**Kick-off: bench-top delta robot cell for sorting small loose parts**

Small component makers still sort good parts from bad by eye. They want a compact delta robot cell that they run themselves, with repairs paid from their own pocket. We expect to build 120 a year.

**Work**
- The first parts are flat, 16 mm across and 5 mm thick, with defects on either face. Later parts weigh 0.1 kg in normal work and 0.3 kg at most. A new part must not need new feeding tools.
- 1,200 parts an hour, two shifts a day.
- The operator pours in at least 2 L of parts, up to 3 kg. They must run out by themselves.
- Good parts leave with the guard shut, all turned the same way within 5 degrees. No hand may reach in by that route (ISO 13857).
- Rejects stay inside until emptied by hand: room for an hour's worth, 60 parts.

**Place**
- At most 400 mm wide, 750 mm long and 850 mm high, moving parts included.
- At most 60 kg, for a two-person lift.
- Dusty workshop air, 10 to 35 °C.
- 220 V mains, 600 W. Compressed air at 0.5 to 0.7 MPa by 6 mm tube.
- The customer builds the guard and brings two-channel door switches. Guard and stop button must stop the arms to ISO 13849-1 category 3.

**Upkeep**
- The customer's technician replaces worn robot joints on site with hand keys, within an hour.

**Cost and making**
- Build cost: 7,500 euro.
- We are a small machining and sheet-metal shop. Dedicated tooling may cost 4,000 euro in all, and two fitters do the assembly.

**Design reasoning**

**Three seconds a part**

1. *Cycle.* 1,200 parts an hour is 3.0 s each. Seven moves, from the tray past a camera to belt or bin, get 2.55 s. Shaking and photographing the tray takes about 0.9 s. Two parts a shake would fill their time exactly, 2 × 2.55 + 0.9 = 6.0 s, and the upper face takes a second photograph (step 11), so each shake must offer at least three parts that can be picked.

2. *Load case.* Payload 0.3 kg, platform with tool motor and nozzle about 0.23 kg, and half the rods about 0.09 kg make 0.62 kg. The longest move, 190 mm in 0.4 s from the belt to where the robot waits for the photograph, needs 4 × 0.19 / 0.4² = 4.8 m/s². I design for 10 m/s²: 0.62 × (9.8 + 10) = 12 N.

**A robot, a heap of parts and a cabinet on one bench**

3. *Controls on top.* The electronics need a plate of 276 x 316 mm. Beside the robot, the cell would be 304 + 276 = 580 mm wide. Behind it, 672 + 316 = 988 mm long. Both break the limits, so the box sits on the top plate.

4. *Frame.* Base 30 mm and top plate 20 mm thick, in 6061. In steel these 5.8 L of metal would add 5.8 × (7.85 − 2.7) = 30 kg and break the 60 kg limit. Milled plate also needs no casting pattern, which the cost aim favours. The rear posts are 100 mm deep and stiff. The front ones are 16 x 40 mm, which leaves the front open for belt and bin.

**Three shoulders without play**

5. *Drive.* If one level 120 mm arm carried everything, it would need 12 × 0.12 = 1.4 N m.
   - A 100 W servo gives 0.32 N m, so direct drive fails. Three 200 W motors would use up the 600 W alone.
   - A planetary head with 5 arcmin of backlash lets the elbow move 0.17 mm. That is a third of the 0.5 mm that a 15 mm cup has to spare on a 16 mm part, before any camera error.
   - A flat 31:1 strain-wave unit gives 0.32 × 31 × 0.7 = 6.9 N m. The drive holds it to 4 N m mean and 9 N m peak. It turns at 3,000 / 31 = 97 rpm, or 580°/s; the longest move turns one shoulder 72° in 0.4 s, with a peak of about 360°/s.

   Its crossed-roller bearing carries the arm. With all load on one rod, that is 12 N × 42 mm = 0.5 N m of tilt. Each shoulder plate hangs on two M6 screws 40 mm apart, on which the peak torque alone makes a couple of 9 / 0.04 = 225 N. Spring-applied brakes hold the arms without power.

6. *Links.* Paired carbon tubes, 10 mm across, keep the platform level. They run 235 mm from ball to ball, with 56 mm between the balls of a pair.

7. *Ball joints.* Springs across each rod pair are cheap, but a knock can unhook a rod over the tray. I close each ball in a screwed socket with a coil spring inside: 19 N/mm × 3.2 mm, about 60 N. At peak torque, with the arm level and both rods loaded alike, each pushes with 9 / 0.12 / 2 / cos 34.5° = 45 N, so the ball stays seated. The acetal liners are the one moulded piece: at 24 a cell, 2,880 a year justify spending tooling money on a small mould.

8. *Turning the part.* A hollow-shaft stepper of 0.02 N m turns the nozzle directly, with vacuum through its shaft. A 0.3 kg disc of 30 mm radius, turned 90° in 0.4 s, needs 0.000135 × 39 = 0.005 N m. Sideways, with the part's centre 7 mm below the cup, 3 N × 84 / 22 mm puts about 11 N on the upper bearing and 14 N on the lower. The cup holds 177 mm² × 0.08 MPa = 14 N, against 0.3 × 19.8 = 6 N in lifting and, with dry friction of 0.5, 0.3 × (9.8 + 10 / 0.5) = 9 N sideways. The nozzle gives 4 mm on a spring.

**From a heap to single parts**

9. *Tray.* A bowl feeder needs tracks for each part, which the brief rules out. Instead, four voice coils shake a back-lit tray, 214 x 124 mm inside, on four flat springs. A camera finds the parts. Coils out of step rock the tray and move parts sideways.

10. *Hopper.* The rear floor slopes only 28°, to keep the hopper low, so a welded slide at 55° covers it. The hopper stands on its own legs, so its weight stays off the vibrating chute. The gate leaves 24.5 mm, one and a half parts.

11. *Both faces.* The second camera looks up at the held part on its way. Against the backlight the first sees only outlines, so a 3 W spotlight on the left front post lights the upper face, for a photograph of its own with the backlight off. It sits below the motors, which would shade the tray. Of its 300 lm in a 60° beam (0.84 sr), the farthest corner, 380 mm away, gets 300 / 0.84 × 0.64 / 0.38² = about 1,600 lux, above the 1,000 lux usual for inspection by eye. The nearest corner gets about three times as much, which the vision controller evens out.

12. *Way out.* A bought belt carries good parts through a tunnel 18 mm high and 120 mm long, within ISO 13857 for slots up to 20 mm. Rejects drop into a lift-out bin.

**Dust, stops and moving leads**

13. A 120 mm fan blows through a filter mat into the box. Guard and stop button each open two torque-off lines to all three drives. Each also opens a third contact, which cuts tray coils, brakes, tool motor and belt; if only the stop button cut the coils, an open guard would leave them powered. With 6 A for the coils and 1.7 A for the rest this contact carries 7.7 A at the peak, so the relay's contacts are rated 8 A at 24 V direct current. The tool's lead and air tube follow one rod, held at both ends of every moving span.

**Making, at 120 a year**
- Milled 6061: base, rear posts, top plate, carrier, shoulder plates, arms, feeder body and pan, spring posts, chute saddle, rod caps. Platform in 7075; tray and bin in acetal.
- Sawn bar: front posts.
- Turned: motor adapters, ball studs (hardened 420), rod ends, nozzle parts.
- Laser-cut: box sides in 8 mm 6061, lid, electronics plate, tray springs.
- Laser-cut and bent: panels, hopper, chute, legs, tunnel. The hopper is TIG welded.
- Moulded: acetal liners. Wound: nozzle and socket springs. Circuit boards: I/O and backlight.
- Bought: carbon tubes, servos, reducers, stepper, vibrator, conveyor, voice coils, cameras, tray light, drives, controller, safety relay, fan.

**Assembly**
1. Screw the posts to the base, the rear ones on dowels. Fit tray light, feeder, upward camera, conveyor and bin.
2. Build the three shoulders aside and screw them to the carrier.
3. Bond the rods in a length jig and close their sockets on the bench.
4. Hang carrier, links and platform under the top plate, then lower it onto the posts.
5. Fit box sides, vibrator, chute and hopper.
6. Fit the electronics plate, panels and wiring, then the lid.

*Service.* A 3 mm key reaches each ball stud through a window in its socket, so a link comes off whole. Two M2 screws open a socket for new liners.

**Check against the brief**
- Width: met, 332 of 400 mm, from the level left elbow to the top plate's edge. Length: met, 672 of 750 mm. Height: met, 744 of 850 mm, over the lid screws.
- Mass: about 52 kg by estimate; to be weighed.
- Hopper: met, about 2.4 L brimful against 2 L. Its 3 kg: met, as even at the rear wall 30 N × 112 / 30 mm puts at most 112 N on the legs' two front M4 screws. Running empty: to be tested, as the valleys beside the slide slope only 39°.
- Rejects: to be tested. At 60% filling, 155 cm³ holds about 90 parts, but they drop in near one end and heap up there. Of 0.1 kg steel parts, 12.7 cm³ each, only 7 fit: missed. May these be emptied more often, or must the bin grow to 1.3 L?
- Rate, two-shift running, defects on both faces, turning within 5°, room temperature, dust and one-hour repair: to be tested.
- New parts: missed at 0.3 kg, else to be tested. The tray has no tracks and the gate slides in slots, but 0.3 kg parts may be too large for it. The 60 mm disc of step 8 can't pass on edge under the hopper's spout, 41.5 mm above the chute, nor lie between the belt's sides, 52 mm apart, or in the bin, 40 mm wide inside: spout, gate, belt and bin must be sized for the largest part. The bin has only 53 mm between the upward camera's light and the front post, so belt, camera and bin must be laid out anew, with room for 1.3 L if that is wanted.
- Payload: by calculation, cup and drives carry it at 10 m/s²; the grip on rough or oily parts is to be tested.
- Power: to be tested. At 4 N m mean and top speed each motor gives 4 × 10.1 / 0.7 = 58 W; with a fifth lost, (3 × 58 + 245) / 0.8 + 15 = 539 W.
- Air: the 6 mm push-in inlet is met; the vacuum reached at 0.5 MPa is to be tested.
- Hand reach: met through the tunnel, provided that the customer's guard closes all round it. Category 3: laid out for it, to be validated.
- Build cost and tooling: not costed. Before release the whole cell must be priced against 7,500 euro, and mould and jigs against 4,000. Plate and sheet without patterns, one small mould, and a bought conveyor and vibrator serve it.
- Two fitters for 120 cells a year: not shown; the hours must be taken on the first cell.

**Weak spots**
- With about 1.55 kg moving, 40 N shakes the tray 1 mm only up to about 33 Hz. If trials show that this doesn't spread the parts, it needs stronger coils.
- A rod more than about 51° from square to its arm could lift a ball at peak torque, and so could a load on one rod of a pair. The controller must therefore hold each shoulder's torque below 60 N × 0.12 m × the cosine of that angle, so that even a lone rod can't lift its ball: 5.9 N m at 34.5°, four times the 1.4 N m of step 5.
- The farthest drops use about 33 of the balls' 36°. The controller must work out the balls' tilt from the three shoulders together, and refuse any move beyond 35°. Neither this limit nor the one on torque is in the model yet.

The model that follows has neither the larger spout and gate nor the new layout of belt, upward camera and bin. These hold up its release.

design.py (build123d, millimetres) builds the pieces and their assembly, and ends with product, the parts list, where each made piece names the folder of its shop programs. Part 1 of 5:

FILE: design.py
"""Compact delta sorting cell: hopper, back-lit vibrating tray and a three-arm delta with a turning suction nozzle, under its control box."""
import math
from functools import cache

from build123d import *


# ---------------------------------------------------------------- standards
PITCH = {2: 0.4, 2.5: 0.45, 3: 0.5, 4: 0.7, 5: 0.8, 6: 1, 8: 1.25}  # ISO 261 coarse
TAP_DRILL = {2: 1.6, 2.5: 2.05, 3: 2.5, 4: 3.3, 5: 4.2, 6: 5, 8: 6.8}
THREAD_DEPTH = {3: 10, 4: 11, 5: 12, 6: 15, 8: 18}  # blind threads in aluminium
CLEAR = {2: 2.2, 2.5: 2.9, 3: 3.4, 4: 4.5, 5: 5.5, 6: 6.6, 8: 9}  # ISO 273
COUNTERBORE = {2: 4.4, 3: 6.2, 4: 8, 5: 10, 6: 11, 8: 14}
CAP_HEAD = {2: (3.8, 1.5), 2.5: (4.5, 2), 3: (5.5, 2.5), 4: (7, 3), 5: (8.5, 4), 6: (10, 5), 8: (13, 6)}  # ISO 4762: head, key
BUTTON_HEAD = {3: (5.7, 1.65, 2), 4: (7.6, 2.2, 2.5)}  # ISO 7380: head, height, key
SUNK_HEAD = {3: (6.72, 2), 4: (8.96, 2.5)}  # ISO 10642: head, key
CLINCH = {3: (4.2, 6.3, 1.5), 4: (5.4, 7.9, 2)}  # self-clinching nut: hole, body, height
PRESS = -0.02  # on the bore of a pressed pin
SLIP = 0.02  # on the bore that slips over it
PILOT_PLAY = 0.03
LEAD_IN = 0.5
EDGE_ROUND = 0.3  # on the plates' corners, and on the brushed edges of lid and front panel
WASHER_T = 0.8
X, Y, Z = Vector(1, 0, 0), Vector(0, 1, 0), Vector(0, 0, 1)
SIDES = (-1, 1)

# ---------------------------------------------------------------- frame
# Base plate, posts and top plate
FRAME_W = 300
FRAME_D = 400
BASE_T = 30
POST_H = 490
TOP_T = 20
TOP_LIP = 2
Z_TOP = BASE_T + POST_H
Z_BOX = Z_TOP + TOP_T
POST_W = 30
POST_D = 100  # the outer rod of the second arm passes in front of it
GUSSET_D = 140
GUSSET_H = 60
POST_X = (FRAME_W - POST_W) / 2
WINDOW_W, WINDOW_R, WINDOWS = 44, 12, ((40, 220), (275, 440))
ELBOW_RELIEF_W, ELBOW_RELIEF_DEPTH, ELBOW_RELIEF_Z = 20, 6, (300, 435)  # along the post's front edge, where the second arm's outer elbow swings past
GUSSET_ROOT, GUSSET_TIP, GUSSET_LAND = 40, 10, 12
POST_DOWEL, PLATE_DOWEL = (6, 20), (5, 16)  # ISO 2338: diameter, length
DOWEL_OUT, DOWEL_ROOM = 8, 3  # how far a dowel stands out, and the room beyond it
DOWEL_SLOT = 1  # a post's second dowel has this much room toward the first
POST_FOOT_SCREWS = (16, 84)
POST_HEAD_SCREWS = (16, 116)
POST_DOWELS = (34, 66)
POST_GRIP = 11  # metal left under a screw's head
FRONT_POST_W = 16
FRONT_POST_D = 40
FRONT_POST_PITCH = 20
FRONT_POST_GRIP = 13
FRONT_POST_X, FRONT_POST_Y = (FRAME_W - FRONT_POST_W) / 2, FRAME_D - FRONT_POST_D / 2
FRONT_POST_SCREWS = [(s * FRONT_POST_X, FRONT_POST_Y + t * FRONT_POST_PITCH / 2) for s in SIDES for t in SIDES]
FRAME_DOWELS = [(s * POST_X, y) for s in SIDES for y in POST_DOWELS]
BENCH_BOLTS = [(s * POST_X, y) for s in SIDES for y in (165, 335)]
NOTCH_X, NOTCH_D, NOTCH_R = (-114, -30), 34, 9

# Cable glands, screwed into the top plate from below: place, thread, and the holes of the sealing insert, each at its lead's diameter
GLAND_PITCH, GLAND_THREAD_L, GLAND_TAPPED = 1.5, 9, 13  # EN 60423 entry thread
GLAND_BODY = {16: (19, 22), 25: (29, 24)}  # flats, height
GLANDS = {"Rear gland": ((-8, 112), 25, {"motor": (3, 3, 5), "encoder": (-3, -3, 5)}),
          "Right gland": ((122, 300), 25, {"motor": (-3.5, 2, 5), "encoder": (3.5, 2, 5), "feeder": (0, -4, 5)}),
          "Left gland": ((-122, 300), 25, {"motor": (6, 0, 5), "encoder": (3, 5.2, 5), "upper": (-3, 5.2, 4), "lower": (-6, 0, 4), "light": (-3, -5.2, 3), "belt": (3, -5.2, 3), "tray": (0, 0, 3)}),
          "Mains gland": ((-100, 95), 16, {"mains": (0, 0, 5)})}
GROMMET_D, GROMMETS = 25, [at for at, _, _ in GLANDS.values()]  # in the deck, above the glands

# ---------------------------------------------------------------- delta
CENTRE_Y, SHOULDER_Z, LEG_ANGLES = 225, 412, (180, 300, 60)

# Links
SHOULDER_R = 48
ARM_L = 120
BALL_SPAN = 56
ROD_D = 10
ROD_L, PLATFORM_R, ROD_BORE = 235, 35, 8
ARM_UP, ARM_DOWN, BALL_TILT = 35, 80, 36
ROD_LEAN = math.degrees(math.asin((SHOULDER_R + ARM_L - PLATFORM_R) / ROD_L))
PLATFORM_Z = SHOULDER_Z - ROD_L * math.cos(math.radians(ROD_LEAN))

# Carrier disc under the top plate
CARRIER_D = 176
CARRIER_T = 12
CARRIER_PILOT = 50
CARRIER_PILOT_H = 3
CARRIER_BORE = 42
CARRIER_PCR = 72  # radius of the screw circle
CARRIER_SCREW_ANGLES = (45, 85)
CARRIER_DOWEL_ANGLE = 65
CARRIER_GRIP = 5

# Shoulder plate
PLATE_T = 20
PLATE_OFFSET = 3
PLATE_BACK = 50
PLATE_NOSE = 43
PLATE_NECK = 33
PLATE_LEDGE = 56
PLATE_DROP = 50
PLATE_CHAMFER = 33
PLATE_ROUND = 15
PLATE_TOP = Z_TOP - CARRIER_T - SHOULDER_Z
PLATE_MID = PLATE_OFFSET + PLATE_T / 2
PLATE_SCREWS = (-16, 24)
PLATE_DOWELS = (-3, 11)
PLATE_BORE = 52
PLATE_WEB = 6
CLIP_AT, CLIP_SPACER = (-30, -14), 6  # the first plate carries the clip of the tool's leads under its edge: along, across; on a spacer

# Home sensor and buffers
SENSOR_W = 16
SENSOR_H = 30
SENSOR_T = 8
SENSOR_GAP = 41
SENSOR_SCREWS = (51, 65)
SENSOR_GRIP = 4.5
SENSOR_LEAD_HOLE = 8
STOP_PIN, STOP_SLEEVE = (-7, -42), 10  # the arm meets it 3 degrees past its range
UP_BUFFER_R, UP_BUFFER_D, UP_BUFFER_H = 133, 20, 25  # met 3 degrees past the range, 3 before the sensor

# Flat strain-wave unit of size 14: 70 outside, M3 on circles of 64 and 43
REDUCER_D = 70
REDUCER_PCD = 64
REDUCER_SCREWS = 12
OUTPUT_D = 49
OUTPUT_PCD = 43
OUTPUT_SCREWS = 8
OUTPUT_BORE = 37
RATIO = 31
RING_L, BRIM_T, BRIM_BORE, OUTPUT_STAND = 9, 2, 56, 4.5
OUTPUT_CORD, OUTPUT_GROOVE = 0.6, (0.9, 0.45)  # O-ring under the arm; its groove's width and depth
REDUCER_AT = PLATE_OFFSET + PLATE_WEB

# Motor adapter
ADAPTER_AT = REDUCER_AT + RING_L + BRIM_T
ADAPTER_FLANGE = 9
ADAPTER_L = 14
ADAPTER_NECK = 56
ADAPTER_PLAY = 0.01  # in the reducer's seat
SEAL_BORE, SEAL_CORD, SEAL_SEAT = 57, 1, (59.2, 0.75)  # O-ring on the flexspline's solid brim; its seat's diameter and depth
DIAPHRAGM_ROOM = 1.2  # the adapter stands clear of all that flexes
MOTOR_CORD, MOTOR_GROOVE, MOTOR_LEAD_IN = 1, (1.3, 0.75), 0.3  # O-ring round the motor's pilot; its groove's width and depth
ADAPTER_THREAD = 8.5

# 40 mm servo flange: pilot 30, bolt circle 46, shaft 8 x 25 with a 3 mm key
MOTOR_W = 40
MOTOR_L = 88
MOTOR_PILOT = 30
MOTOR_PCD = 46
MOTOR_SHAFT = 8
MOTOR_SHAFT_L = 25
MOTOR_FLANGE = 5
ENCODER_CAP_L = 22
MOTOR_AT = ADAPTER_AT + ADAPTER_L
MOTOR_BOLTS = [(MOTOR_PCD / 2 * math.cos(math.radians(a)), MOTOR_PCD / 2 * math.sin(math.radians(a))) for a in (45, 225)]
CAP_SCREWS = [(-14.5, 14.5), (14.5, -14.5)]
PLUG_W = 12
PLUG_H = 12
POWER_PLUG = (-7, 10, 60)  # across, from, to
ENCODER_PLUG = (6, 66, 84)  # across, from, to

# Upper arm
HUB_R = 26
ARM_T = 14
ARM_CHAMFER = 0.8
TIP_W = 26
TIP_NOSE = 8
RAMP = (88, 104)
ARM_CROWN = 45
ARM_BELLY = (68, -1)
ARM_ROOT = -55
TIP_HIGH = 6
TIP_LOW = -10
BOSS_D = 50
HUB_RECESS = 27
HUB_RECESS_DEPTH = 7
HUB_CBORE = 3.5
ARM_WEB, ARM_BOSS = TIP_W / 2 - ARM_T, OUTPUT_STAND - REDUCER_AT  # across the arm, from midway between its balls
ARM_PILOT, GREASE_ROOM = ARM_BOSS - 2, (32, 9)
FLAG_W, FLAG_R, FLAG_T = 10, SENSOR_GAP - 1.5, 6
TRUSS = ((36, 10, -1), (50, 11.5, 1), (64, 12, -1), (78, 10.5, 1))  # triangular pockets: along, up, which way they point
TRUSS_W = 24
TRUSS_H = 18
TRUSS_DEPTH = 8
TRUSS_R = 1.6

# Ball stud
BALL_D = 10
STUD_THREAD = 5
STUD_THREAD_L = 9
STUD_COLLAR = 8
STUD_COLLAR_L = 4
STUD_FLATS = 7
STUD_NECK = 3.8
STUD_KEY, STUD_KEY_DEPTH, STUD_KEY_ROOM, STUD_MOUTH = 3, 3, 1, 3.8  # hexagon socket in the ball's crown
STUD_L, STUD_FILLET, STUD_RELIEF = (BALL_SPAN - TIP_W) / 2, 0.6, (1.9, 1.6)  # relief: radius, width

# Socket, its liner and the rod. A coil spring in the rod end presses the inner liner on the ball, and the ball into the cap's liner, with 60 N.
LINER_GAP = 0.3  # between the halves
LINER_FLOAT = 0.3  # the rod end's seat is so much wider than the liner
LINER_CROWN = 5.8  # a flat for the spring
SOCKET_SPRING = dict(wire=0.9, outer=4.6, active_coils=7, free_length=13.2, fitted_length=10)  # 19 N/mm
SPRING_BORE = 4.8
LINER_D = 12.4
LINER_LIP = 2.3
LINER_MOUTH = 11.2
LINER_RIM = 14
LINER_RIM_T = 0.8
EYE_R = 8
EYE_FLAT = 3
EYE_FLAT_L = 11
KEY_WINDOW = 4  # in the eye's outer side: the key reaches the stud through it
CAP_ROUND = 5
LUG_SPAN = 22
LUG_W = 6
LUG_T = 3.5
LUG_PITCH = 17
SHANK_L = 16
LINER_RIM_AT = -EYE_FLAT - LINER_RIM_T
SPIGOT_L, GLUE_GAP = 14, 0.15

# Platform
PLATFORM_T = 10
PLATFORM_NOSE = 6
PLATFORM_SLOT = (22.5, 9, 16)
PLATFORM_CBORE = 2.5
PLATFORM_LUG = (31, 9)  # it carries the post with the leads' clips: reach, width

# NEMA 8 face: pilot 15, M2 on a square of 16
STEPPER_W = 20
STEPPER_L = 30
STEPPER_PILOT = 15
STEPPER_PITCH = 16
STEPPER_SHAFT = 5
STEPPER_SHAFT_L = 20
STEPPER_PORT = 5
STEPPER_BEARING, STEPPER_BEARING_AT = (11, 5), (-1, 21)  # two ball bearings 685, one at each end of the rotor: outside, width; where each begins
SHAFT_FLAT, SHAFT_FLAT_L = 0.4, 4  # it stops short of the shaft's end, so that no air passes it
STEPPER_BOLTS = [(s * STEPPER_PITCH / 2, t * STEPPER_PITCH / 2) for s in SIDES for t in SIDES]

# Sprung nozzle
HOLDER_D = 12
HOLDER_L = 36  # keeps the platform above the chute's walls
HOLDER_SEAT = 9
HOLDER_WEB = 2
HOLDER_FOOT = 14
HOLDER_AIRWAY = 3
HOLDER_PIN = 19
PIN_SPOT_D, PIN_SPOT_FLOOR = 5, 4  # a spot face, so that the cross pin's drill starts square: diameter, floor from the axis
STEM_D = 5
STEM_PLAY = 0.03
STEM_BORE, STEM_BORE_L, STEM_AIRWAY = 1.8, 17, 2.5  # the airway is narrow only behind the pin's flat
STEM_INSIDE = 20
STEM_TRAVEL = 4
STEM_PIN, STEM_PIN_PLAY = 2, 0.1  # the cross pin only ends the travel
STEM_COLLAR = 15  # no wider than the cup, and so is the holder's foot
STEM_COLLAR_T = 4
KEY_PIN, KEY_R = (2, 20), 5.5  # it stands in the collar and carries the torque
KEYWAY_L, KEYWAY_FLOOR = 12, 4
NIPPLE_D = 4
NIPPLE_L = 7
BARB_D = 5
BARB_L = 3
CUP_D = 15  # holds 14 N at 0.8 bar of vacuum
CUP_L = 14
NOZZLE_SPRING = dict(wire=0.5, outer=6.6, active_coils=6, free_length=17, fitted_length=10)  # 2.8 N as fitted, against the vacuum's 1.7 N on the stem
HOLDER_Z = PLATFORM_Z + PLATFORM_T / 2 - STEPPER_SHAFT_L + HOLDER_SEAT
COLLAR_Z = HOLDER_Z - HOLDER_L - NOZZLE_SPRING["fitted_length"]
TIP_Z = COLLAR_Z - STEM_COLLAR_T - CUP_L
ELBOW_Z = PLATFORM_Z + PLATFORM_T / 2 + STEPPER_L + STEPPER_PORT
ELBOW_H = 10
ELBOW_REACH = 16
ELBOW_TURN = 15

# The tool motor's continuous-flex lead and the air tube. Each span that moves is gripped at both ends, and bends no tighter than 8 diameters anywhere in the working space.
TOOL_LEAD = 3
LOOP_R = 12 * TOOL_LEAD
CLIP_W, CLIP_REACH, CLIP_WALL, CLIP_TAB = 8, 7, 1.5, 2  # cushioned P-clips
CLIP_EYE = CLIP_WALL + TOOL_LEAD / 2
CLIP_POST_R, CLIP_POST_L = 26, 20  # two spacers on the platform, each with a clip on it, in line with the elbow
CLIP_POST = Rot(0, 0, ELBOW_TURN) * Pos(CLIP_POST_R, -CLIP_REACH, PLATFORM_T / 2)
TOOL_PLUG, TOOL_PLUG_Y = (7, 6), 5  # on the side of the tool motor: diameter, length; its place across
TOOL_PLUG_Z = PLATFORM_T / 2 + CLIP_POST_L + CLIP_EYE
TIE_AT, TIE_TURN, TIE_W, TIE_T = (132, 144), 120, 2.5, 1  # two ties hold lead and tube to a rod
TIE_EYES = [(s * TOOL_LEAD / 2, (ROD_D + TOOL_LEAD) / 2 + TIE_T) for s in SIDES]

# ---------------------------------------------------------------- control box
# Sides, panels and lid
BOX_H = 200
SIDE_T = 8
PANEL_Y = 40
SHEET_T = 1.5
LID_T = 2
LID_LIP = 1
LID_Y = 38
Z_LID, SIDE_X, PANEL_W = Z_BOX + BOX_H, (FRAME_W - SIDE_T) / 2, FRAME_W - 2 * SIDE_T
SIDE_SLOPE, LID_SCREWS = 40, (60, 219, 378)
SIDE_SCREWS, SIDE_GRIP = (165, 265, 345), 12  # their clearance lets the sides close on the panels
PANEL_FLANGE, PANEL_SCREW_IN, PANEL_SCREWS = 22, 14, (30, 150)
PANEL_GAP = 0.5  # above and below a panel

# Fittings of the rear panel
FAN_AT = (50.5, 64)  # across, and up from the top plate
FAN_W = 120
FAN_T = 25
FAN_PITCH = 105  # 120 mm fan: holes on a square of 105
FAN_HOLE = 116
GUARD_W = 124
GUARD_T = 10
GUARD_THREAD = 9
FAN_BOLTS = [(s * FAN_PITCH / 2, t * FAN_PITCH / 2) for s in SIDES for t in SIDES]
INLET_AT = (84.5, 160.5)
INLET_PITCH = 40  # IEC 60320 C14
INLET_CUT = (28, 46)
INLET_T = 3
INLET_DEPTH = 24
AIR_AT, AIR_HOLE = (120.5, 180), 14
TERMINAL_AT = (122, 140)
TERMINAL_L = 55
TERMINAL_W = 17
TERMINAL_PITCH = 47
TERMINAL_POLE = 3.81
TERMINAL_TAIL, TERMINAL_CUT = (8, 38.6, 12), (9.6, 40, 1.6)  # the body behind ten poles; its cut-out and that one's corner radius
EARTH_AT, FRONT_EARTH_AT = (-30, 165), (22, 120)
LID_EARTH_AT, FRAME_EARTH_AT = (-85, 352), (-45, 58)
WELD_STUD_L, WELD_STUD_FOOT = 8, (5.5, 0.8)  # ISO 13918 PT
STOP_AT = (-62, 150)
START_AT = (-18, 150)
PORTS = {"network": (45, 150), "usb": (80, 150), "display": (115, 150)}  # for teaching, jogging and alarms with the lid on
GUARD_SOCKET_AT, GUARD_SOCKET_THREAD, GUARD_SOCKET_DEPTH = (-105, 150), 16, 18  # IEC 61076-2-101 M12 socket
BUTTON_HOLE, BUTTON_DEPTH = 22.5, 40
VENT = (50, 5)
VENT_PITCH = (60, 11)
VENT_COUNT = (4, 7)
VENT_AT = (0, 65)

# Vibrator controller and its bracket
BRACKET_X = -111
BRACKET_FOOT = 24
BRACKET_OUT = 54
BRACKET_H = 191
BRACKET_T = 2
BRACKET_Z = 1.5
BRACKET_SLOT_X = -15
BRACKET_SLOT = 20
BRACKET_SLOTS = (20.5, 170.5)
BRACKET_SCREWS = (27.5, 168)
EAR_PITCH = 179
EAR_OUT = 44
INLET_BOLTS = [(INLET_AT[0] + s * INLET_PITCH / 2, INLET_AT[1]) for s in SIDES]
TERMINAL_BOLTS = [(TERMINAL_AT[0], TERMINAL_AT[1] + s * TERMINAL_PITCH / 2) for s in SIDES]
BRACKET_BOLTS = [(BRACKET_X + BRACKET_SLOT_X, BRACKET_Z + z) for z in BRACKET_SCREWS]
VIBRO_W = 92
VIBRO_H = 165
VIBRO_D = 44
VIBRO_BASE_T = 2.5
GLAND_OUT = 26
VIBRO_GLANDS = ((23, 12, 62), (45, 15, 67))  # place, nut, length
RUN_SOCKET, RUN_SOCKET_DEPTH = (45, 40), 10  # its run input looks into the box
RUN_HOLE_AT, RUN_HOLE = (BRACKET_X + RUN_SOCKET[0], BRACKET_Z + BRACKET_H / 2 + RUN_SOCKET[1]), 20

# Deck
DECK_W = 276
DECK_Y = (72, 388)
DECK_T = 2
DECK_LIFT = 15
Z_DECK = Z_BOX + DECK_LIFT + DECK_T
DECK_SPACERS = [(-122, 80), (112, 80), (-124, 378), (103, 378), (-76, 190), (60, 272)]
TOOL_WINDOW = (-9.5, 224.5)  # the tool's leads fall straight from it, between the shoulder plates

# Units on the deck: middle, then width, length and height
DRIVES, DRIVE_SIZE = [(32, 180), (118, 180), (75, 180)], (40, 150, 130)
SUPPLY_AT, SUPPLY_SIZE = (-50, 180), (39, 124, 117)
COMPUTER_AT, COMPUTER_SIZE = (-106, 192), (50, 140, 120)
FILTER_AT, FILTER_SIZE = (-10, 168), (34, 46, 30)
AMPLIFIER_AT, AMPLIFIER_SIZE = (124, 351), (26, 50, 100)
EJECTOR_AT, EJECTOR_SIZE = (51, 377), (16, 70, 60)
EAR, EAR_T, SOCKET_H, EARTH_BOSS = 10, 3, 8, (7, 3)
RAIL_AT, RAIL_L, RAIL_SCREWS = (-51, 328), 108, (-34, 34)  # EN 60715 top-hat rail 35 x 7.5, with 25 of room for the wires on either side
BREAKER, CONTACTOR, RELAY = (-96, 18, 80, 70), (-75.25, 22.5, 80, 64), (-41, 45, 86, 105)  # place, width, length, height
FUSE_TERMINAL, EARTH_TERMINALS = (-14, 8, 72, 56), [(x, 6, 86, 48) for x in (-6.5, 0)]
MOUNT_W, MOUNT_T, DECK_MOUNT_Y, MOUNT_Z = 13, 3, 249, (130, 380)  # cable tie mounts
ONE_CABLE, BUNDLE = 5.2, 7.4  # the bore of a tie
BOARD_AT = (54, 322)
BOARD_SIZE = (100, 80)
BOARD_PITCH = (92, 72)
BOARD_LIFT = 8
PCB_T = 1.6
BOARD_HOLES = [(s * BOARD_PITCH[0] / 2, t * BOARD_PITCH[1] / 2) for s in SIDES for t in SIDES]
BOARD_PLUGS = {"supply": (-30, 33), "safe": (-13, 33), "bus": (3, 33), "fan": (16, 33), "valve": (29, 33), "lights": (44, 17),
               "tool": (44, -6), "dose": (44, -22), "belt": (31, -33), "brakes": (20, -33), "sensors": (1, -33), "outside": (-27, -33)}

# ---------------------------------------------------------------- feeder, hopper, cameras
# Shaking tray
FEEDER_W = 240
FEEDER_D = 150
FEEDER_R = 8
BODY_H = 33
SHAKE_GAP = 4
PAN_H = 18
TRAY_H = 30
Z_PAN = BASE_T + BODY_H + SHAKE_GAP
Z_TRAY = Z_PAN + PAN_H
TRAY_RIM = 13
TRAY_FLOOR = 4.5
TRAY_POCKET_R = 10
TRAY_GRIP = 12
TRAY_ROUND = 2
TRAY_SCREWS = [(s * 62, t * (FEEDER_D - TRAY_RIM) / 2) for s in SIDES for t in SIDES]  # beside the chute, where a key reaches them
BODY_WALL = 6
BODY_FLOOR = 7
PAN_FLOOR, PAN_WALL = 5, 10
SHAKE, SHAKE_DOWN, SHAKE_UP = 1, 3, 2  # the working stroke each way, and the travel to the coils' buffers from flat springs; the tray's weight takes 0.5 of it
BODY_SCREWS = [(s * 36, t * 52) for s in SIDES for t in SIDES]
COILS, COIL_D = [(s * 72, t * 38) for s in SIDES for t in SIDES], 30
COIL_H = BODY_H + SHAKE_GAP - BODY_FLOOR
COIL_BORE, COIL_ROOM, COIL_LID, COIL_STEM, COIL_BUFFER, COIL_THREAD = 24, (7, 21), 2.5, 8, (16, 1), 6
COIL_GAP = 1  # air all round the plunger: the springs alone carry and guide the tray, and let it rock
COIL_PIN, COIL_PIN_R, COIL_PIN_HOLE = (3, 4.5), 7.5, 3.2  # it stands in the pan, so that the plunger can't turn with its screw
COIL_PINS = [(x - math.copysign(COIL_PIN_R, x), y) for x, y in COILS]

# Four flat springs, each an L round a coil, are screwed to a ledge of the body and to a post under the pan: 28 N/mm in all, and 330 MPa at most as the full tray rocks
TRAY_SPRING_W, TRAY_SPRING_T, TRAY_SPRING_R = 12, 0.8, 10
TRAY_SPRING_CORNER = (103, 60)  # of its middle line
SPRING_ROOT, SPRING_TIP = (TRAY_SPRING_CORNER[0], 16), (58, TRAY_SPRING_CORNER[1])  # the middles of its clamps
SPRING_CLAMP_L, SPRING_CLAMP_T, SPRING_CLAMP_PITCH, SPRING_POST_H = 20, 2, 10, 15
SPRING_CLAMP_HOLES = [(s * SPRING_CLAMP_PITCH / 2, 0) for s in SIDES]
ROOT_SCREWS = [(s * SPRING_ROOT[0], t * (SPRING_ROOT[1] + along)) for s in SIDES for t in SIDES for along, _ in SPRING_CLAMP_HOLES]
TIP_SCREWS = [(s * (SPRING_TIP[0] + along), t * SPRING_TIP[1]) for s in SIDES for t in SIDES for along, _ in SPRING_CLAMP_HOLES]
LEDGE_X, LEDGE_R = 96, 5.5
LEDGE_Y, LEDGE_H = SPRING_ROOT[1] + SPRING_CLAMP_L / 2, BODY_H + SHAKE_GAP - SPRING_POST_H - TRAY_SPRING_T

# Backlight and terminal
LIGHT_SIZE, LIGHT_CORNER = (218, 128), 6
LED_COUNT, LED_PITCH = (18, 12), (12, 10.5)  # out to the tray's walls, and about a pitch under its floor
LIGHT_WINDOW = (0, -42)
LIGHT_WINDOW_D = 18
LIGHT_HOLES = [(s * i * LED_PITCH[0], t * j * LED_PITCH[1]) for i, j in ((8, 2), (2, 3)) for s in SIDES for t in SIDES]  # between the LEDs
FEEDER_TERMINAL = (8, 15)

# Hopper, its legs and its gate
HOPPER_W = 180
HOPPER_Y = (-100, 55)
HOPPER_TOP = 315
HOPPER_KNEE = 230
SPOUT_W = 88
SPOUT_Y = -15
SPOUT_TOP = 184
SPOUT_END = 171
SKIRT_END = 156  # the side walls reach into the chute, so that nothing spills over its sides
SLIDE_SLOPE = 55  # a plate inside covers the shallow rear floor, so that the hopper runs empty
WELD_GAP = 0.2
REAR_WALL, SIDE_WALL = (HOPPER_Y[0] + SHEET_T / 2, SPOUT_Y + SHEET_T / 2), ((HOPPER_W - SHEET_T) / 2, (SPOUT_W - SHEET_T) / 2)
LEG_X = 63
LEG_T = 3
LEG_Y = (3, 52)
LEG_TOP = 176
LEG_TOE = 98
LEG_BOLT_X = 84
LEG_BOLT_Y = (12, 42)
HANGER_BOLT_Z = (145, 160)
HANGER_END = 122
HANGER_LAP = 18
LEG_SLOT = 10
GATE_W = 98
GATE_H = 66
GATE_END = 154  # one and a half parts above the chute, so that one on edge passes
GATE_STUDS = (-25, 25)
GATE_STUD_Z = 200
GATE_SLOT = 26

# Chute on its linear vibrator
CHUTE_W = 105
CHUTE_Y = (-40, 168)
CHUTE_Z = 128
CHUTE_H = 36
CHUTE_LIP = 14
CHUTE_TAPER = 105
CHUTE_STUDS = [(s * 30, y) for s in SIDES for y in (28, 88)]
SADDLE_W = 76
SADDLE_Y = (18, 98)
SADDLE_T = 5
SADDLE_STEM = 30
SADDLE_SCREWS, SADDLE_GRIP, CHUTE_STROKE = (36, 80), 8, 0.5
VIBRATOR_Y = 20
VIBRATOR_L = 98
VIBRATOR_TOP = 80
LEAF_LEAN = 10
LEAF_W = 24
LEAF_T = 0.8
CLAMP_Z = (16, 37, 68)
CLAMP_PITCH, CLAMP_PLACES = 14.5, [(z - CLAMP_Z[1]) / math.cos(math.radians(LEAF_LEAN)) for z in CLAMP_Z]
SADDLE_H = CHUTE_Z - BASE_T - VIBRATOR_TOP
CHEEK_AT, CHEEK_T, CHEEK_HEADS = (18, 44, 39), 4.5, ((-21, -1), (-4, 5), (10, 5), (24, 5))
VIBRATOR_FEET, FOOT_H, VIBRATOR_BASE_H = [(s * 18.5, y) for s in SIDES for y in (10, 114)], 6, 22

# Cameras
CAMERA_W = 29
CAMERA_L = 42
LENS_D = 30  # C-mount lens
LENS_L = 36
CAMERA_AT = (0, 358, 462)
CAMERA_TILT = 20
CAMERA_PITCH = 20
CAMERA_BRACKET_T = 3
CAMERA_BRACKET_W = 44
CAMERA_BRACKET_FOOT = 26
CAMERA_BRACKET_SCREWS = [(-31, 346), (-31, 370)]
LOOK_AT = (80, 180, 165)  # the cup waits here for the tray's exposure: no link then stands before the lens
TRAY_LIGHT_Z, TRAY_LIGHT_HEAD, TRAY_LIGHT_REACH, TRAY_LIGHT_FOOT_T = 350, (28, 24), 25, 3  # on the left front post, below the motors, which would shade the tray
TRAY_LIGHT_SCREWS = [(-18, 10), (-32, 10)]  # above the head, where a key reaches them
UPLOOK_AT = (50, 338)
UPLOOK_PITCH = 28
PILLAR_H = 50
RING_W = 62
RING_H = 16
PILLAR_PITCH = 52
PILLAR_GRIP = 5
UPLOOK_SCREWS = [(s * UPLOOK_PITCH / 2, s * UPLOOK_PITCH / 2) for s in SIDES]
RING_PILLARS = [(s * PILLAR_PITCH / 2, t * PILLAR_PITCH / 2) for s in SIDES for t in SIDES]

# A bought belt conveyor takes the good parts out by the front, so that the guard stays shut
PART_T = 5  # the parts are 16 across and 5 thick
OUTFEED_AT, OUTFEED_L = (-34, 316), 240  # the inner roller's axis, and from there to the driven one
BELT_W, BELT_T, BELT_PLAY = 50, 1, 1
ROLLER_D, ROLLER_SHAFT = 20, 6
OUTFEED_W, OUTFEED_DROP, OUTFEED_RISE, OUTFEED_BED = 64, 12, 14, 4  # the frame, under and over the axes; its sides stand above the belt
OUTFEED_FOOT = 12
OUTFEED_PILLARS = [(s * 39, y) for s in SIDES for y in (9, 69)]
GEARMOTOR = (32, 62)  # diameter, length
Z_OUTFEED = BASE_T + PILLAR_H + OUTFEED_DROP
Z_BELT = Z_OUTFEED + ROLLER_D / 2 + BELT_T
PLACE_AT = (OUTFEED_AT[0], 330)
TUNNEL_Y, TUNNEL_L, TUNNEL_CLEAR = FRAME_D - OUTFEED_AT[1], 120, 18  # ISO 13857: no hand reaches through a slot up to 20 high that is 120 long
TUNNEL_SKIRT, TUNNEL_SCREWS = 8, [TUNNEL_Y + y for y in (15, TUNNEL_L - 15)]

# The bin for bad parts lifts off by hand and leaves by the front
BIN_AT, BIN_SIZE, BIN_R, BIN_WALL, BIN_CHAMFER = (105, 348), (46, 90, 50), 11.5, 3, 1
BIN_RECESS, BIN_PLAY = 3, 0.3
DROP_AT = (94, 315, 95)  # where the cup lets a bad part go

# ---------------------------------------------------------------- places
LEGS = [Pos(0, CENTRE_Y, SHOULDER_Z) * Rot(0, 0, a) for a in LEG_ANGLES]  # x outward, y along the shoulder axis toward the motor
UP, BELOW = (Align.CENTER, Align.CENTER, Align.MIN), Rot(180, 0, 0)


def spot(place, *point):
    return tuple((place * Pos(*point)).position)


def polar(radius, degrees):
    return radius * math.cos(math.radians(degrees)), radius * math.sin(math.radians(degrees))


def circle_of(diameter, count):
    """A bolt circle that straddles the axes."""
    return [polar(diameter / 2, 360 * (k + 0.5) / count) for k in range(count)]


def moved(points, dx, dy):
    return [(x + dx, y + dy) for x, y in points]


def level(points, z):
    return [(x, y, z) for x, y in points]


def on_each_leg(points):
    """Points of one leg, repeated on all three, about the delta's centre."""
    return [spot(Rot(0, 0, a), u, v, 0)[:2] for a in LEG_ANGLES for u, v in points]


def ears(at, size, turned=False):
    """The two screw holes of a unit on the deck."""
    reach = (size[1] + EAR) / 2
    return [(at[0] + s * reach, at[1]) if turned else (at[0], at[1] + s * reach) for s in SIDES]


REDUCER_BOLTS, OUTPUT_BOLTS = circle_of(REDUCER_PCD, REDUCER_SCREWS), circle_of(OUTPUT_PCD, OUTPUT_SCREWS)
CARRIER_SCREWS = on_each_leg([polar(CARRIER_PCR, a) for a in CARRIER_SCREW_ANGLES])
CARRIER_DOWEL = on_each_leg([polar(CARRIER_PCR, CARRIER_DOWEL_ANGLE)])[:1]
SENSOR_LEADS = on_each_leg([(SHOULDER_R, PLATE_OFFSET - SENSOR_T / 2)])
UP_BUFFERS = moved(on_each_leg([(UP_BUFFER_R, 0)]), 0, CENTRE_Y)
UNIT_SCREWS = [p for at in DRIVES for p in ears(at, DRIVE_SIZE)] + ears(SUPPLY_AT, SUPPLY_SIZE) + ears(COMPUTER_AT, COMPUTER_SIZE) \
    + ears(FILTER_AT, FILTER_SIZE) + ears(AMPLIFIER_AT, AMPLIFIER_SIZE) + ears(EJECTOR_AT, EJECTOR_SIZE, True)
RAIL_BOLTS = [(RAIL_AT[0] + x, RAIL_AT[1]) for x in RAIL_SCREWS]
LEG_BOLTS = [(s * LEG_BOLT_X, y) for s in SIDES for y in LEG_BOLT_Y]
PILLARS = moved(RING_PILLARS, *UPLOOK_AT) + moved(OUTFEED_PILLARS, *OUTFEED_AT)
CAMERA = Pos(*CAMERA_AT) * Rot(-CAMERA_TILT, 0, 0)
TRAY_LIGHT = Pos(FRONT_POST_W / 2 - FRONT_POST_X, FRONT_POST_Y, TRAY_LIGHT_Z) * Rot(0, 90, 0)  # on the post's inner face: z away from it, x down
HOPPER_SLOPE = math.degrees(math.atan2(HOPPER_KNEE - SPOUT_TOP, (HOPPER_W - SPOUT_W) / 2))


# ---------------------------------------------------------------- features
def block(x, y, z, mode=Mode.ADD):
    """A box between two values on each axis; a single number is a width about 0."""
    spans = [sorted(v) if isinstance(v, (tuple, list)) else (-v / 2, v / 2) for v in (x, y, z)]
    with Locations(tuple((a + b) / 2 for a, b in spans)):
        Box(*(b - a for a, b in spans), mode=mode)


def pegs(points, way, d, length, mode=Mode.ADD):
    with Locations(*(Plane(p, z_dir=way) for p in points)):
        Cylinder(d / 2, length, align=UP, mode=mode)


def holes(points, way, d, depth):
    pegs(points, way, d, depth, Mode.SUBTRACT)


def tapped(points, way, m, depth=None):
    """Blind thread; the tap drill goes three pitches further."""
    depth = depth or THREAD_DEPTH[m]
    holes(points, way, m, depth)
    holes(points, way, TAP_DRILL[m], depth + 3 * PITCH[m])


def counterbored(points, way, m, depth, through):
    holes(points, way, CLEAR[m], through)
    holes(points, way, COUNTERBORE[m], depth)


def lead_in(points, way, d, size=LEAD_IN):
    """A 90 degree countersink at the mouth of a bore."""
    with Locations(*(Plane(p, z_dir=way) for p in points)):
        Cone(d / 2 + size, d / 2, size, align=UP, mode=Mode.SUBTRACT)


def dowel_seats(points, way, dowel):
    """The dowel is pressed in to the floor."""
    holes(points, way, dowel[0] + PRESS, dowel[1] - DOWEL_OUT)


def dowel_sockets(points, way, dowel, depth=DOWEL_OUT + DOWEL_ROOM):
    holes(points, way, dowel[0] + SLIP, depth)
    lead_in(points, way, dowel[0] + SLIP)


def post_sockets(z, way):
    """For each rear post a round socket and a slot, which takes up the error of the dowels' pitch."""
    d = POST_DOWEL[0] + SLIP
    dowel_sockets([(s * POST_X, POST_DOWELS[0], z) for s in SIDES], way, POST_DOWEL)
    prism(slots(d + DOWEL_SLOT, d, [(s * POST_X, POST_DOWELS[1]) for s in SIDES]), Z, *sorted((z, z + way.Z * (DOWEL_OUT + DOWEL_ROOM))), Mode.SUBTRACT)


def countersunk(points, way, m, through):
    holes(points, way, CLEAR[m], through)
    lead_in(points, way, CLEAR[m], (SUNK_HEAD[m][0] - CLEAR[m]) / 2)


def outline(*corners):
    """A polygon; a third number rounds that corner."""
    with BuildSketch() as sketch:
        area = sum(a[0] * b[1] - b[0] * a[1] for a, b in zip(corners, corners[1:] + corners[:1]))
        Polygon(*(c[:2] for c in (corners if area > 0 else corners[::-1])), align=None)
        for corner in (c for c in corners if len(c) > 2 and c[2]):
            fillet(sketch.vertices().sort_by_distance((*corner[:2], 0))[0], corner[2])
    return sketch.sketch


def bent_section(middle, t):
    """The section of a sheet along its middle line, bent with an inside radius of one thickness."""
    ways = [(Vector(b) - Vector(a)).normalized() for a, b in zip(middle, middle[1:])]
    left, right = [], []
    for point, before, after in zip(middle, ways[:1] + ways, ways + ways[-1:]):
        mitre, turn = Z.cross(before + after) * (t / 2 / (1 + before.dot(after))), before.cross(after).Z
        radii = (0, 0) if abs(turn) < 1e-9 else (t, 2 * t) if turn > 0 else (2 * t, t)
        left.append((point[0] + mitre.X, point[1] + mitre.Y, radii[0]))
        right.append((point[0] - mitre.X, point[1] - mitre.Y, radii[1]))
    return outline(*right, *left[::-1])


def prism(sketch, axis, start, end, mode=Mode.ADD):
    """Extrudes a sketch along X (drawn in y, z), Y (drawn in x, z) or Z (drawn in x, y)."""
    plane = Plane.YZ if axis == X else Plane.XZ if axis == Y else Plane.XY
    extrude(Pos(axis * start) * (plane * sketch), amount=end - start, dir=axis, mode=mode)


def turned(*profile, mode=Mode.ADD):
    """Revolves (radius, z) corners about Z."""
    revolve(Plane.XZ * outline(*profile), Axis.Z, mode=mode)


def rounded_rectangle(w, h, r, at=((0, 0),)):
    with BuildSketch() as sketch:
        with Locations(*at):
            RectangleRounded(w, h, r)
    return sketch.sketch


def slots(length, width, at, turn=90):
    with BuildSketch() as sketch:
        with Locations(*at):
            SlotOverall(length, width, rotation=turn)
    return sketch.sketch


def hexagon(flats):
    with BuildSketch() as sketch:
        RegularPolygon(flats / 2, 6, major_radius=False)
    return sketch.sketch


# ---------------------------------------------------------------- frame
def make_base():
    with BuildPart() as base:
        block(FRAME_W, (0, FRAME_D), (0, BASE_T))
        fillet(base.edges().filter_by(Axis.Z), EDGE_ROUND)
        counterbored([(s * POST_X, y, 0) for s in SIDES for y in POST_FOOT_SCREWS], Z, 8, BASE_T - POST_GRIP, BASE_T)
        counterbored(level(FRONT_POST_SCREWS, 0), Z, 6, BASE_T - FRONT_POST_GRIP, BASE_T)
        holes(level(BENCH_BOLTS, 0), Z, CLEAR[8], BASE_T)
        post_sockets(BASE_T, -Z)
        prism(bin_outline(BIN_PLAY, [BIN_AT]), Z, BASE_T - BIN_RECESS, BASE_T, Mode.SUBTRACT)
        tapped(level(moved(BODY_SCREWS, 0, CENTRE_Y), BASE_T), -Z, 5)
        tapped(level(LEG_BOLTS + VIBRATOR_FEET + PILLARS, BASE_T), -Z, 4)
        tapped(level(moved(UPLOOK_SCREWS, *UPLOOK_AT), BASE_T), -Z, 3)
    return base.part


def elbow_relief():
    """Centred on the post's front edge, so that it runs out there."""
    low, high = ELBOW_RELIEF_Z
    return rounded_rectangle(2 * ELBOW_RELIEF_W, high - low, WINDOW_R, [(POST_D, (low + high) / 2)])


def make_rear_post():
    with BuildPart() as post:
        prism(outline((0, 0), (POST_D, 0), (POST_D, POST_H - GUSSET_H, GUSSET_ROOT), (GUSSET_D, POST_H - GUSSET_LAND, GUSSET_TIP), (GUSSET_D, POST_H), (0, POST_H)), X, -POST_W / 2, POST_W / 2)
        for low, high in WINDOWS:
            prism(rounded_rectangle(WINDOW_W, high - low, WINDOW_R, [(POST_D / 2, (low + high) / 2)]), X, -POST_W / 2, POST_W / 2, Mode.SUBTRACT)
        prism(elbow_relief(), X, -POST_W / 2, ELBOW_RELIEF_DEPTH - POST_W / 2, Mode.SUBTRACT)
        for z, way, screws in ((0, Z, POST_FOOT_SCREWS), (POST_H, -Z, POST_HEAD_SCREWS)):
            tapped([(0, y, z) for y in screws], way, 8)
            dowel_seats([(0, y, z) for y in POST_DOWELS], way, POST_DOWEL)
    return post.part


def make_front_post():
    with BuildPart() as post:
        block(FRONT_POST_W, FRONT_POST_D, (0, POST_H))
        for z, way in ((0, Z), (POST_H, -Z)):
            tapped([(0, s * FRONT_POST_PITCH / 2, z) for s in SIDES], way, 6)
        tapped([(FRONT_POST_W / 2, y, TRAY_LIGHT_Z - BASE_T - x) for x, y in TRAY_LIGHT_SCREWS], -X, 4)  # the posts are alike, though only the left one carries the tray light
    return post.part


def make_top_plate():
    half = FRAME_W / 2 + TOP_LIP
    with BuildPart() as plate:
        prism(outline((-half, -TOP_LIP), (NOTCH_X[0], -TOP_LIP), (NOTCH_X[0], NOTCH_D, NOTCH_R), (NOTCH_X[1], NOTCH_D, NOTCH_R), (NOTCH_X[1], -TOP_LIP),
                      (half, -TOP_LIP), (half, FRAME_D), (-half, FRAME_D)), Z, 0, TOP_T)
        corners = plate.edges().filter_by(Axis.Z).group_by(Axis.Y)
        fillet(corners[0] + corners[-1], EDGE_ROUND)
        counterbored([(s * POST_X, y, TOP_T) for s in SIDES for y in POST_HEAD_SCREWS], -Z, 8, TOP_T - POST_GRIP, TOP_T)
        counterbored(level(FRONT_POST_SCREWS, TOP_T), -Z, 6, TOP_T - FRONT_POST_GRIP, TOP_T)
        counterbored([(s * SIDE_X, y, 0) for s in SIDES for y in SIDE_SCREWS], Z, 4, TOP_T - SIDE_GRIP, TOP_T)
        post_sockets(0, Z)
        dowel_sockets(level(moved(CARRIER_DOWEL, 0, CENTRE_Y), 0), Z, PLATE_DOWEL)
        holes([(0, CENTRE_Y, 0)], Z, CARRIER_PILOT, TOP_T)
        lead_in([(0, CENTRE_Y, 0)], Z, CARRIER_PILOT)
        holes(level(moved(CARRIER_SCREWS, 0, CENTRE_Y), 0), Z, CLEAR[6], TOP_T)
        holes(level(moved(SENSOR_LEADS, 0, CENTRE_Y), 0), Z, SENSOR_LEAD_HOLE, TOP_T)
        for at, thread, _ in GLANDS.values():
            holes(level([at], 0), Z, thread, GLAND_TAPPED)
            holes(level([at], 0), Z, thread - GLAND_PITCH, TOP_T)
        tapped(level(DECK_SPACERS + [FRAME_EARTH_AT], TOP_T), -Z, 4)
        tapped(level(CAMERA_BRACKET_SCREWS, 0), Z, 4)
        tapped(level(UP_BUFFERS, 0), Z, 6, 12)
    return plate.part


# ---------------------------------------------------------------- shoulders
def make_carrier():
    with BuildPart() as carrier:
        pegs([(0, 0, 0)], Z, CARRIER_D, CARRIER_T)
        pegs([(0, 0, CARRIER_T)], Z, CARRIER_PILOT - PILOT_PLAY, CARRIER_PILOT_H)
        chamfer(carrier.edges().group_by(Axis.Z)[-1], LEAD_IN)
        holes([(0, 0, 0)], Z, CARRIER_BORE, CARRIER_T + CARRIER_PILOT_H)
        counterbored(level(on_each_leg([(SHOULDER_R + s, PLATE_MID) for s in PLATE_SCREWS]), CARRIER_T), -Z, 6, CARRIER_T - CARRIER_GRIP, CARRIER_T)
        dowel_sockets(level(on_each_leg([(SHOULDER_R + s, PLATE_MID) for s in PLATE_DOWELS]), 0), Z, PLATE_DOWEL, CARRIER_T)
        dowel_seats(level(CARRIER_DOWEL, CARRIER_T), -Z, PLATE_DOWEL)
        holes(level(CARRIER_SCREWS, 0), Z, 6, CARRIER_T)
        holes(level(SENSOR_LEADS, 0), Z, SENSOR_LEAD_HOLE, CARRIER_T)
    return carrier.part

def make_shoulder_plate():
    """Origin on the shoulder axis, in the face toward the arm; the motor is on the -z side."""
    with BuildPart() as plate:
        prism(outline((-PLATE_BACK, PLATE_TOP), (-PLATE_BACK, -PLATE_DROP), (PLATE_NOSE - PLATE_CHAMFER, -PLATE_DROP, PLATE_ROUND), (PLATE_NOSE, PLATE_CHAMFER - PLATE_DROP, PLATE_ROUND),
                      (PLATE_NOSE, PLATE_LEDGE, 2), (PLATE_NECK, PLATE_LEDGE, 6.5), (PLATE_NECK, PLATE_TOP)), Z, -PLATE_T, 0)
        holes([(0, 0, 0)], -Z, PLATE_BORE, PLATE_T)
        holes([(0, 0, -PLATE_T)], Z, REDUCER_D + SLIP, PLATE_T - PLATE_WEB)
        lead_in([(0, 0, -PLATE_T)], Z, REDUCER_D + SLIP)
        holes(level(REDUCER_BOLTS, 0), -Z, 3, PLATE_WEB)
        tapped([(0, y, 0) for y in SENSOR_SCREWS], -Z, 3)
        tapped([(CLIP_AT[0], -PLATE_DROP, CLIP_AT[1])], Y, 3)
        dowel_seats([(*STOP_PIN, 0)], -Z, POST_DOWEL)
        tapped([(x, PLATE_TOP, -PLATE_T / 2) for x in PLATE_SCREWS], -Y, 6)
        dowel_seats([(x, PLATE_TOP, -PLATE_T / 2) for x in PLATE_DOWELS], -Y, PLATE_DOWEL)
    return plate.part


def make_motor_adapter():
    rim, neck, bore, seat = (REDUCER_D - ADAPTER_PLAY) / 2, ADAPTER_NECK / 2, (MOTOR_PILOT + SLIP) / 2, SEAL_SEAT[0] / 2
    groove, floor = MOTOR_PILOT / 2 + MOTOR_GROOVE[0], ADAPTER_L - MOTOR_GROOVE[1]
    with BuildPart() as adapter:
        turned((seat, 0), (rim - MOTOR_LEAD_IN, 0), (rim, MOTOR_LEAD_IN), (rim, ADAPTER_FLANGE - LEAD_IN), (rim - LEAD_IN, ADAPTER_FLANGE), (neck, ADAPTER_FLANGE),
               (neck, ADAPTER_L - LEAD_IN), (neck - LEAD_IN, ADAPTER_L), (groove, ADAPTER_L), (groove, floor),
               (bore + MOTOR_LEAD_IN, floor), (bore, floor - MOTOR_LEAD_IN), (bore, DIAPHRAGM_ROOM),
               (BRIM_BORE / 2, DIAPHRAGM_ROOM), (BRIM_BORE / 2, SEAL_SEAT[1]), (seat, SEAL_SEAT[1]))
        holes(level(REDUCER_BOLTS, 0), Z, CLEAR[3], ADAPTER_FLANGE)
        tapped(level(MOTOR_BOLTS, ADAPTER_L), -Z, 4, ADAPTER_THREAD)
    return adapter.part


def flag_outline():
    """The lug that the home sensor reads, blended into the hub."""
    with BuildSketch() as flag:
        Circle(HUB_R)
        Rectangle(ARM_CROWN, HUB_R, align=Align.MIN)
        Rectangle(FLAG_W, FLAG_R, align=(Align.CENTER, Align.MIN))
        fillet(flag.vertices().filter_by_position(Axis.Y, HUB_R - 2, FLAG_R - 1).filter_by_position(Axis.X, -FLAG_W, FLAG_W), 5.5)
        fillet(flag.vertices().group_by(Axis.Y)[-1], 2)
        with Locations((0, HUB_R - 4)):
            Rectangle(3 * FLAG_W, FLAG_R, align=(Align.CENTER, Align.MIN), mode=Mode.INTERSECT)
    return flag.sketch


def make_upper_arm():
    """Origin on the shoulder axis, midway between the balls; the reducer is on the -z side."""
    outer, nose = TIP_W / 2, ARM_L + TIP_NOSE
    web, boss = ARM_WEB, ARM_BOSS
    root = polar(HUB_R, ARM_ROOT)
    with BuildPart() as arm:
        with BuildSketch(Plane.XY.offset(-outer)) as side:
            with BuildLine():
                Line((0, HUB_R), (ARM_CROWN, HUB_R))
                TangentArc((ARM_CROWN, HUB_R), (nose, TIP_HIGH), tangent=(1, 0))
                Polyline((nose, TIP_HIGH), (nose, TIP_LOW), (ARM_L - TIP_NOSE, TIP_LOW))
                ThreePointArc((ARM_L - TIP_NOSE, TIP_LOW), ARM_BELLY, root)
                ThreePointArc(root, (-HUB_R, 0), (0, HUB_R))
            make_face()
            fillet(side.vertices().group_by(Axis.X)[-1], 3)
        extrude(amount=TIP_W)
        chamfer(arm.edges().group_by(Axis.Z)[-1], ARM_CHAMFER)
        prism(outline((-HUB_R - 1, web), (RAMP[0], web), (RAMP[1], -outer), (-HUB_R - 1, -outer)), Y, -HUB_R - 1, HUB_R + 1, Mode.SUBTRACT)
        prism(flag_outline(), Z, web, web + FLAG_T)
        pegs([(0, 0, web)], -Z, BOSS_D, web - boss)
        pegs([(0, 0, boss)], -Z, OUTPUT_BORE - PILOT_PLAY, boss - ARM_PILOT)
        chamfer(arm.edges().filter_by_position(Axis.Z, ARM_PILOT - 0.01, ARM_PILOT + 0.01), LEAD_IN)
        holes([(0, 0, outer)], -Z, HUB_RECESS, HUB_RECESS_DEPTH)
        holes([(0, 0, ARM_PILOT)], Z, *GREASE_ROOM)
        counterbored(level(OUTPUT_BOLTS, outer), -Z, 3, HUB_CBORE, outer - boss)
        for x, y, way in TRUSS:
            base, apex = y - way * (TRUSS_H / 2 - 1), y + way * (TRUSS_H / 2 + 1)
            prism(outline((x - TRUSS_W / 2, base, TRUSS_R), (x + TRUSS_W / 2, base, TRUSS_R), (x, apex, TRUSS_R)), Z, web - 8, web + TRUSS_DEPTH, Mode.SUBTRACT)
        holes([(ARM_L, 0, -outer)], Z, STUD_THREAD, TIP_W)
    return arm.part


def make_bearing_ring():
    """Outer ring of the reducer's crossed-roller bearing, with its rollers and lip seal; z = 0 is the seat in the shoulder plate."""
    race = OUTPUT_D / 2 + 0.05
    with BuildPart() as ring:
        turned((race, 0), (REDUCER_D / 2 - LEAD_IN, 0), (REDUCER_D / 2, LEAD_IN), (REDUCER_D / 2, RING_L), (race, RING_L), (race, 7), (race - 2, 5), (race, 3))
        holes(level(REDUCER_BOLTS, 0), Z, CLEAR[3], RING_L)
    return ring.part


def make_circular_spline():
    r = OUTPUT_D / 2
    with BuildPart() as spline:
        turned((OUTPUT_BORE / 2, -OUTPUT_STAND), (r, -OUTPUT_STAND), (r, 3), (r - 2, 5), (r, 7), (r, RING_L - 1), (OUTPUT_BORE / 2, RING_L - 1),
               (OUTPUT_BORE / 2, 5), (18.1, 5), (18.1, -1), (OUTPUT_BORE / 2, -1))
        holes([(0, 0, -OUTPUT_STAND)], Z, OUTPUT_BORE + 2 * OUTPUT_GROOVE[0], OUTPUT_GROOVE[1])
        holes(level(OUTPUT_BOLTS, -OUTPUT_STAND), Z, 3, 7)
    return spline.part


def make_flexspline():
    with BuildPart() as hat:
        turned((17.4, -1), (18, -1), (18, RING_L + 1.4), (BRIM_BORE / 2, RING_L + 1.4), (BRIM_BORE / 2, RING_L),
               (REDUCER_D / 2, RING_L), (REDUCER_D / 2, RING_L + BRIM_T), (17.4, RING_L + BRIM_T))
        holes(level(REDUCER_BOLTS, RING_L), Z, CLEAR[3], BRIM_T)
    return hat.part


def make_wave_generator():
    # Hub, Oldham coupling and cam are one solid; the coupling lets the cam find its own centre
    seat, bore = MOTOR_AT - MOTOR_SHAFT_L - REDUCER_AT, (MOTOR_SHAFT + SLIP) / 2
    with BuildPart() as plug:
        turned((CLEAR[3] / 2, seat - 3), (8, seat - 3), (8, 0.5), (12, 0.5), (12, -0.5), (17.3, -0.5), (17.3, 5), (12, 5), (12, 4), (8, 4), (8, 15),
               (bore + LEAD_IN, 15), (bore, 15 - LEAD_IN), (bore, seat), (CLEAR[3] / 2, seat))
        block((0, 5.4), 3.02, (seat, 15), Mode.SUBTRACT)  # DIN 6885 keyway
    return plug.part


def motor_section(corner, relieved):
    """The square of the motor, with the flange's two holes or with the grooves that lead to them."""
    with BuildSketch() as section:
        Rectangle(MOTOR_W, MOTOR_W)
        chamfer(section.vertices(), corner)
        with Locations(*MOTOR_BOLTS):
            Circle(4 if relieved else CLEAR[4] / 2, mode=Mode.SUBTRACT)
        if relieved:
            with Locations(*(Pos(x, y) * Rot(0, 0, math.degrees(math.atan2(y, x))) for x, y in MOTOR_BOLTS)):
                Rectangle(8, 8, align=(Align.MIN, Align.CENTER), mode=Mode.SUBTRACT)
    return section.sketch


def make_motor_housing():
    """z = 0 is the flange face; the body lies toward +z and the plugs toward -y."""
    back = MOTOR_L - ENCODER_CAP_L
    with BuildPart() as housing:
        prism(motor_section(1.5, False), Z, 0, MOTOR_FLANGE)
        prism(motor_section(2.5, True), Z, MOTOR_FLANGE, back)
        pegs([(0, 0, 0)], -Z, MOTOR_PILOT, 2.5)
        turned((0, -2.5), (4.5, -2.5), (4.5, 0), (9.5, 0), (9.5, 6), (18, 6), (18, 40), (8, 40), (8, 45), (18, 45), (18, back), (0, back), mode=Mode.SUBTRACT)
    return housing.part


def make_encoder_cap():
    with BuildPart() as cap:
        prism(motor_section(4, True), Z, MOTOR_L - ENCODER_CAP_L, MOTOR_L)
        holes([(0, 0, MOTOR_L - ENCODER_CAP_L)], Z, 35, ENCODER_CAP_L - 3)
        holes(level(CAP_SCREWS, MOTOR_L), -Z, 4.5, 2)
    return cap.part


def make_encoder_cap_head():
    # The head of one of the cap's screws, without its shank
    with BuildPart() as head:
        pegs([(0, 0, 0)], -Z, 4.5, 2)
        block(3, 0.7, (-0.8, 0), Mode.SUBTRACT)
        block(0.7, 3, (-0.8, 0), Mode.SUBTRACT)
    return head.part


def make_motor_stator():
    with BuildPart() as stator:
        turned((10.5, 7), (16, 7), (16, 10), (18, 10), (18, 36), (16, 36), (16, 39), (10.5, 39), (10.5, 36), (9.4, 36), (9.4, 10), (10.5, 10))
    return stator.part


def make_motor_rotor():
    """Shaft with key, magnets, brake disc and code disc."""
    r = MOTOR_SHAFT / 2
    with BuildPart() as rotor:
        turned((0, -MOTOR_SHAFT_L), (r - LEAD_IN, -MOTOR_SHAFT_L), (r, LEAD_IN - MOTOR_SHAFT_L), (r, 6.05), (5, 6.05), (5, 10), (9, 10), (9, 36), (5, 36), (5, 39.95), (r, 39.95),
               (r, 48), (14, 48), (14, 50), (3, 50), (3, 72), (12, 72), (12, 73), (3, 73), (3, 75), (0, 75))
        block((0, 5.2), 3, (2 - MOTOR_SHAFT_L, 14 - MOTOR_SHAFT_L))
        holes([(0, 0, -MOTOR_SHAFT_L)], Z, 3, 8)
    return rotor.part


def make_motor_bearing(outside, width, shaft=MOTOR_SHAFT):
    bore, middle = shaft / 2 + 0.02, (shaft + outside) / 4
    with BuildPart() as bearing:
        turned((bore, 0), (middle - 0.8, 0), (middle - 0.8, 0.5), (middle + 0.8, 0.5), (middle + 0.8, 0), (outside / 2, 0), (outside / 2, width),
               (middle + 0.8, width), (middle + 0.8, width - 0.5), (middle - 0.8, width - 0.5), (middle - 0.8, width), (bore, width))
    return bearing.part


def make_motor_brake():
    with BuildPart() as brake:
        turned((9, 45), (18, 45), (18, 65), (5, 65), (5, 50.15), (15, 50.15), (15, 47.85), (9, 47.85))
    return brake.part


def make_motor_encoder():
    with BuildPart() as encoder:
        turned((14, 68), (17.5, 68), (17.5, 78), (0, 78), (0, 76), (14, 76))
        block(10, 10, (78, 80))
        block((-12, -7), 8, (74, 76))
    return encoder.part


def make_motor_plug(start, end):
    """A keyed right-angle plug in its socket; the lead leaves toward +z."""
    top = -MOTOR_W / 2 - PLUG_H
    with BuildPart() as plug:
        block(PLUG_W, (top, -MOTOR_W / 2), (start, end - 4))
        fillet(plug.edges().filter_by(Axis.Z).group_by(Axis.Y)[0], 3)
        pegs([(0, top + PLUG_H / 2, end - 4)], Z, 9, 4)
        block(PLUG_W, (top, top + 2), ((start + end) / 2 - 3, (start + end) / 2), Mode.SUBTRACT)
    return plug.part


def make_home_sensor():
    with BuildPart() as sensor:
        prism(rounded_rectangle(SENSOR_W, SENSOR_H, 1.5, [(0, SENSOR_GAP + SENSOR_H / 2)]), Z, 0, SENSOR_T)
        counterbored([(0, y, SENSOR_T) for y in SENSOR_SCREWS], -Z, 3, SENSOR_T - SENSOR_GRIP, SENSOR_T)
    return sensor.part


def make_buffer(d, height, m, stud):
    with BuildPart() as buffer:
        turned((0, -stud), (m / 2, -stud), (m / 2, 0), (d / 2, 0), (d / 2, height, d / 5), (0, height))
    return buffer.part


# ---------------------------------------------------------------- rods, platform, nozzle
def stud_neck():
    """Where the neck leaves the ball, below its centre."""
    return math.sqrt(BALL_D ** 2 - STUD_NECK ** 2) / 2
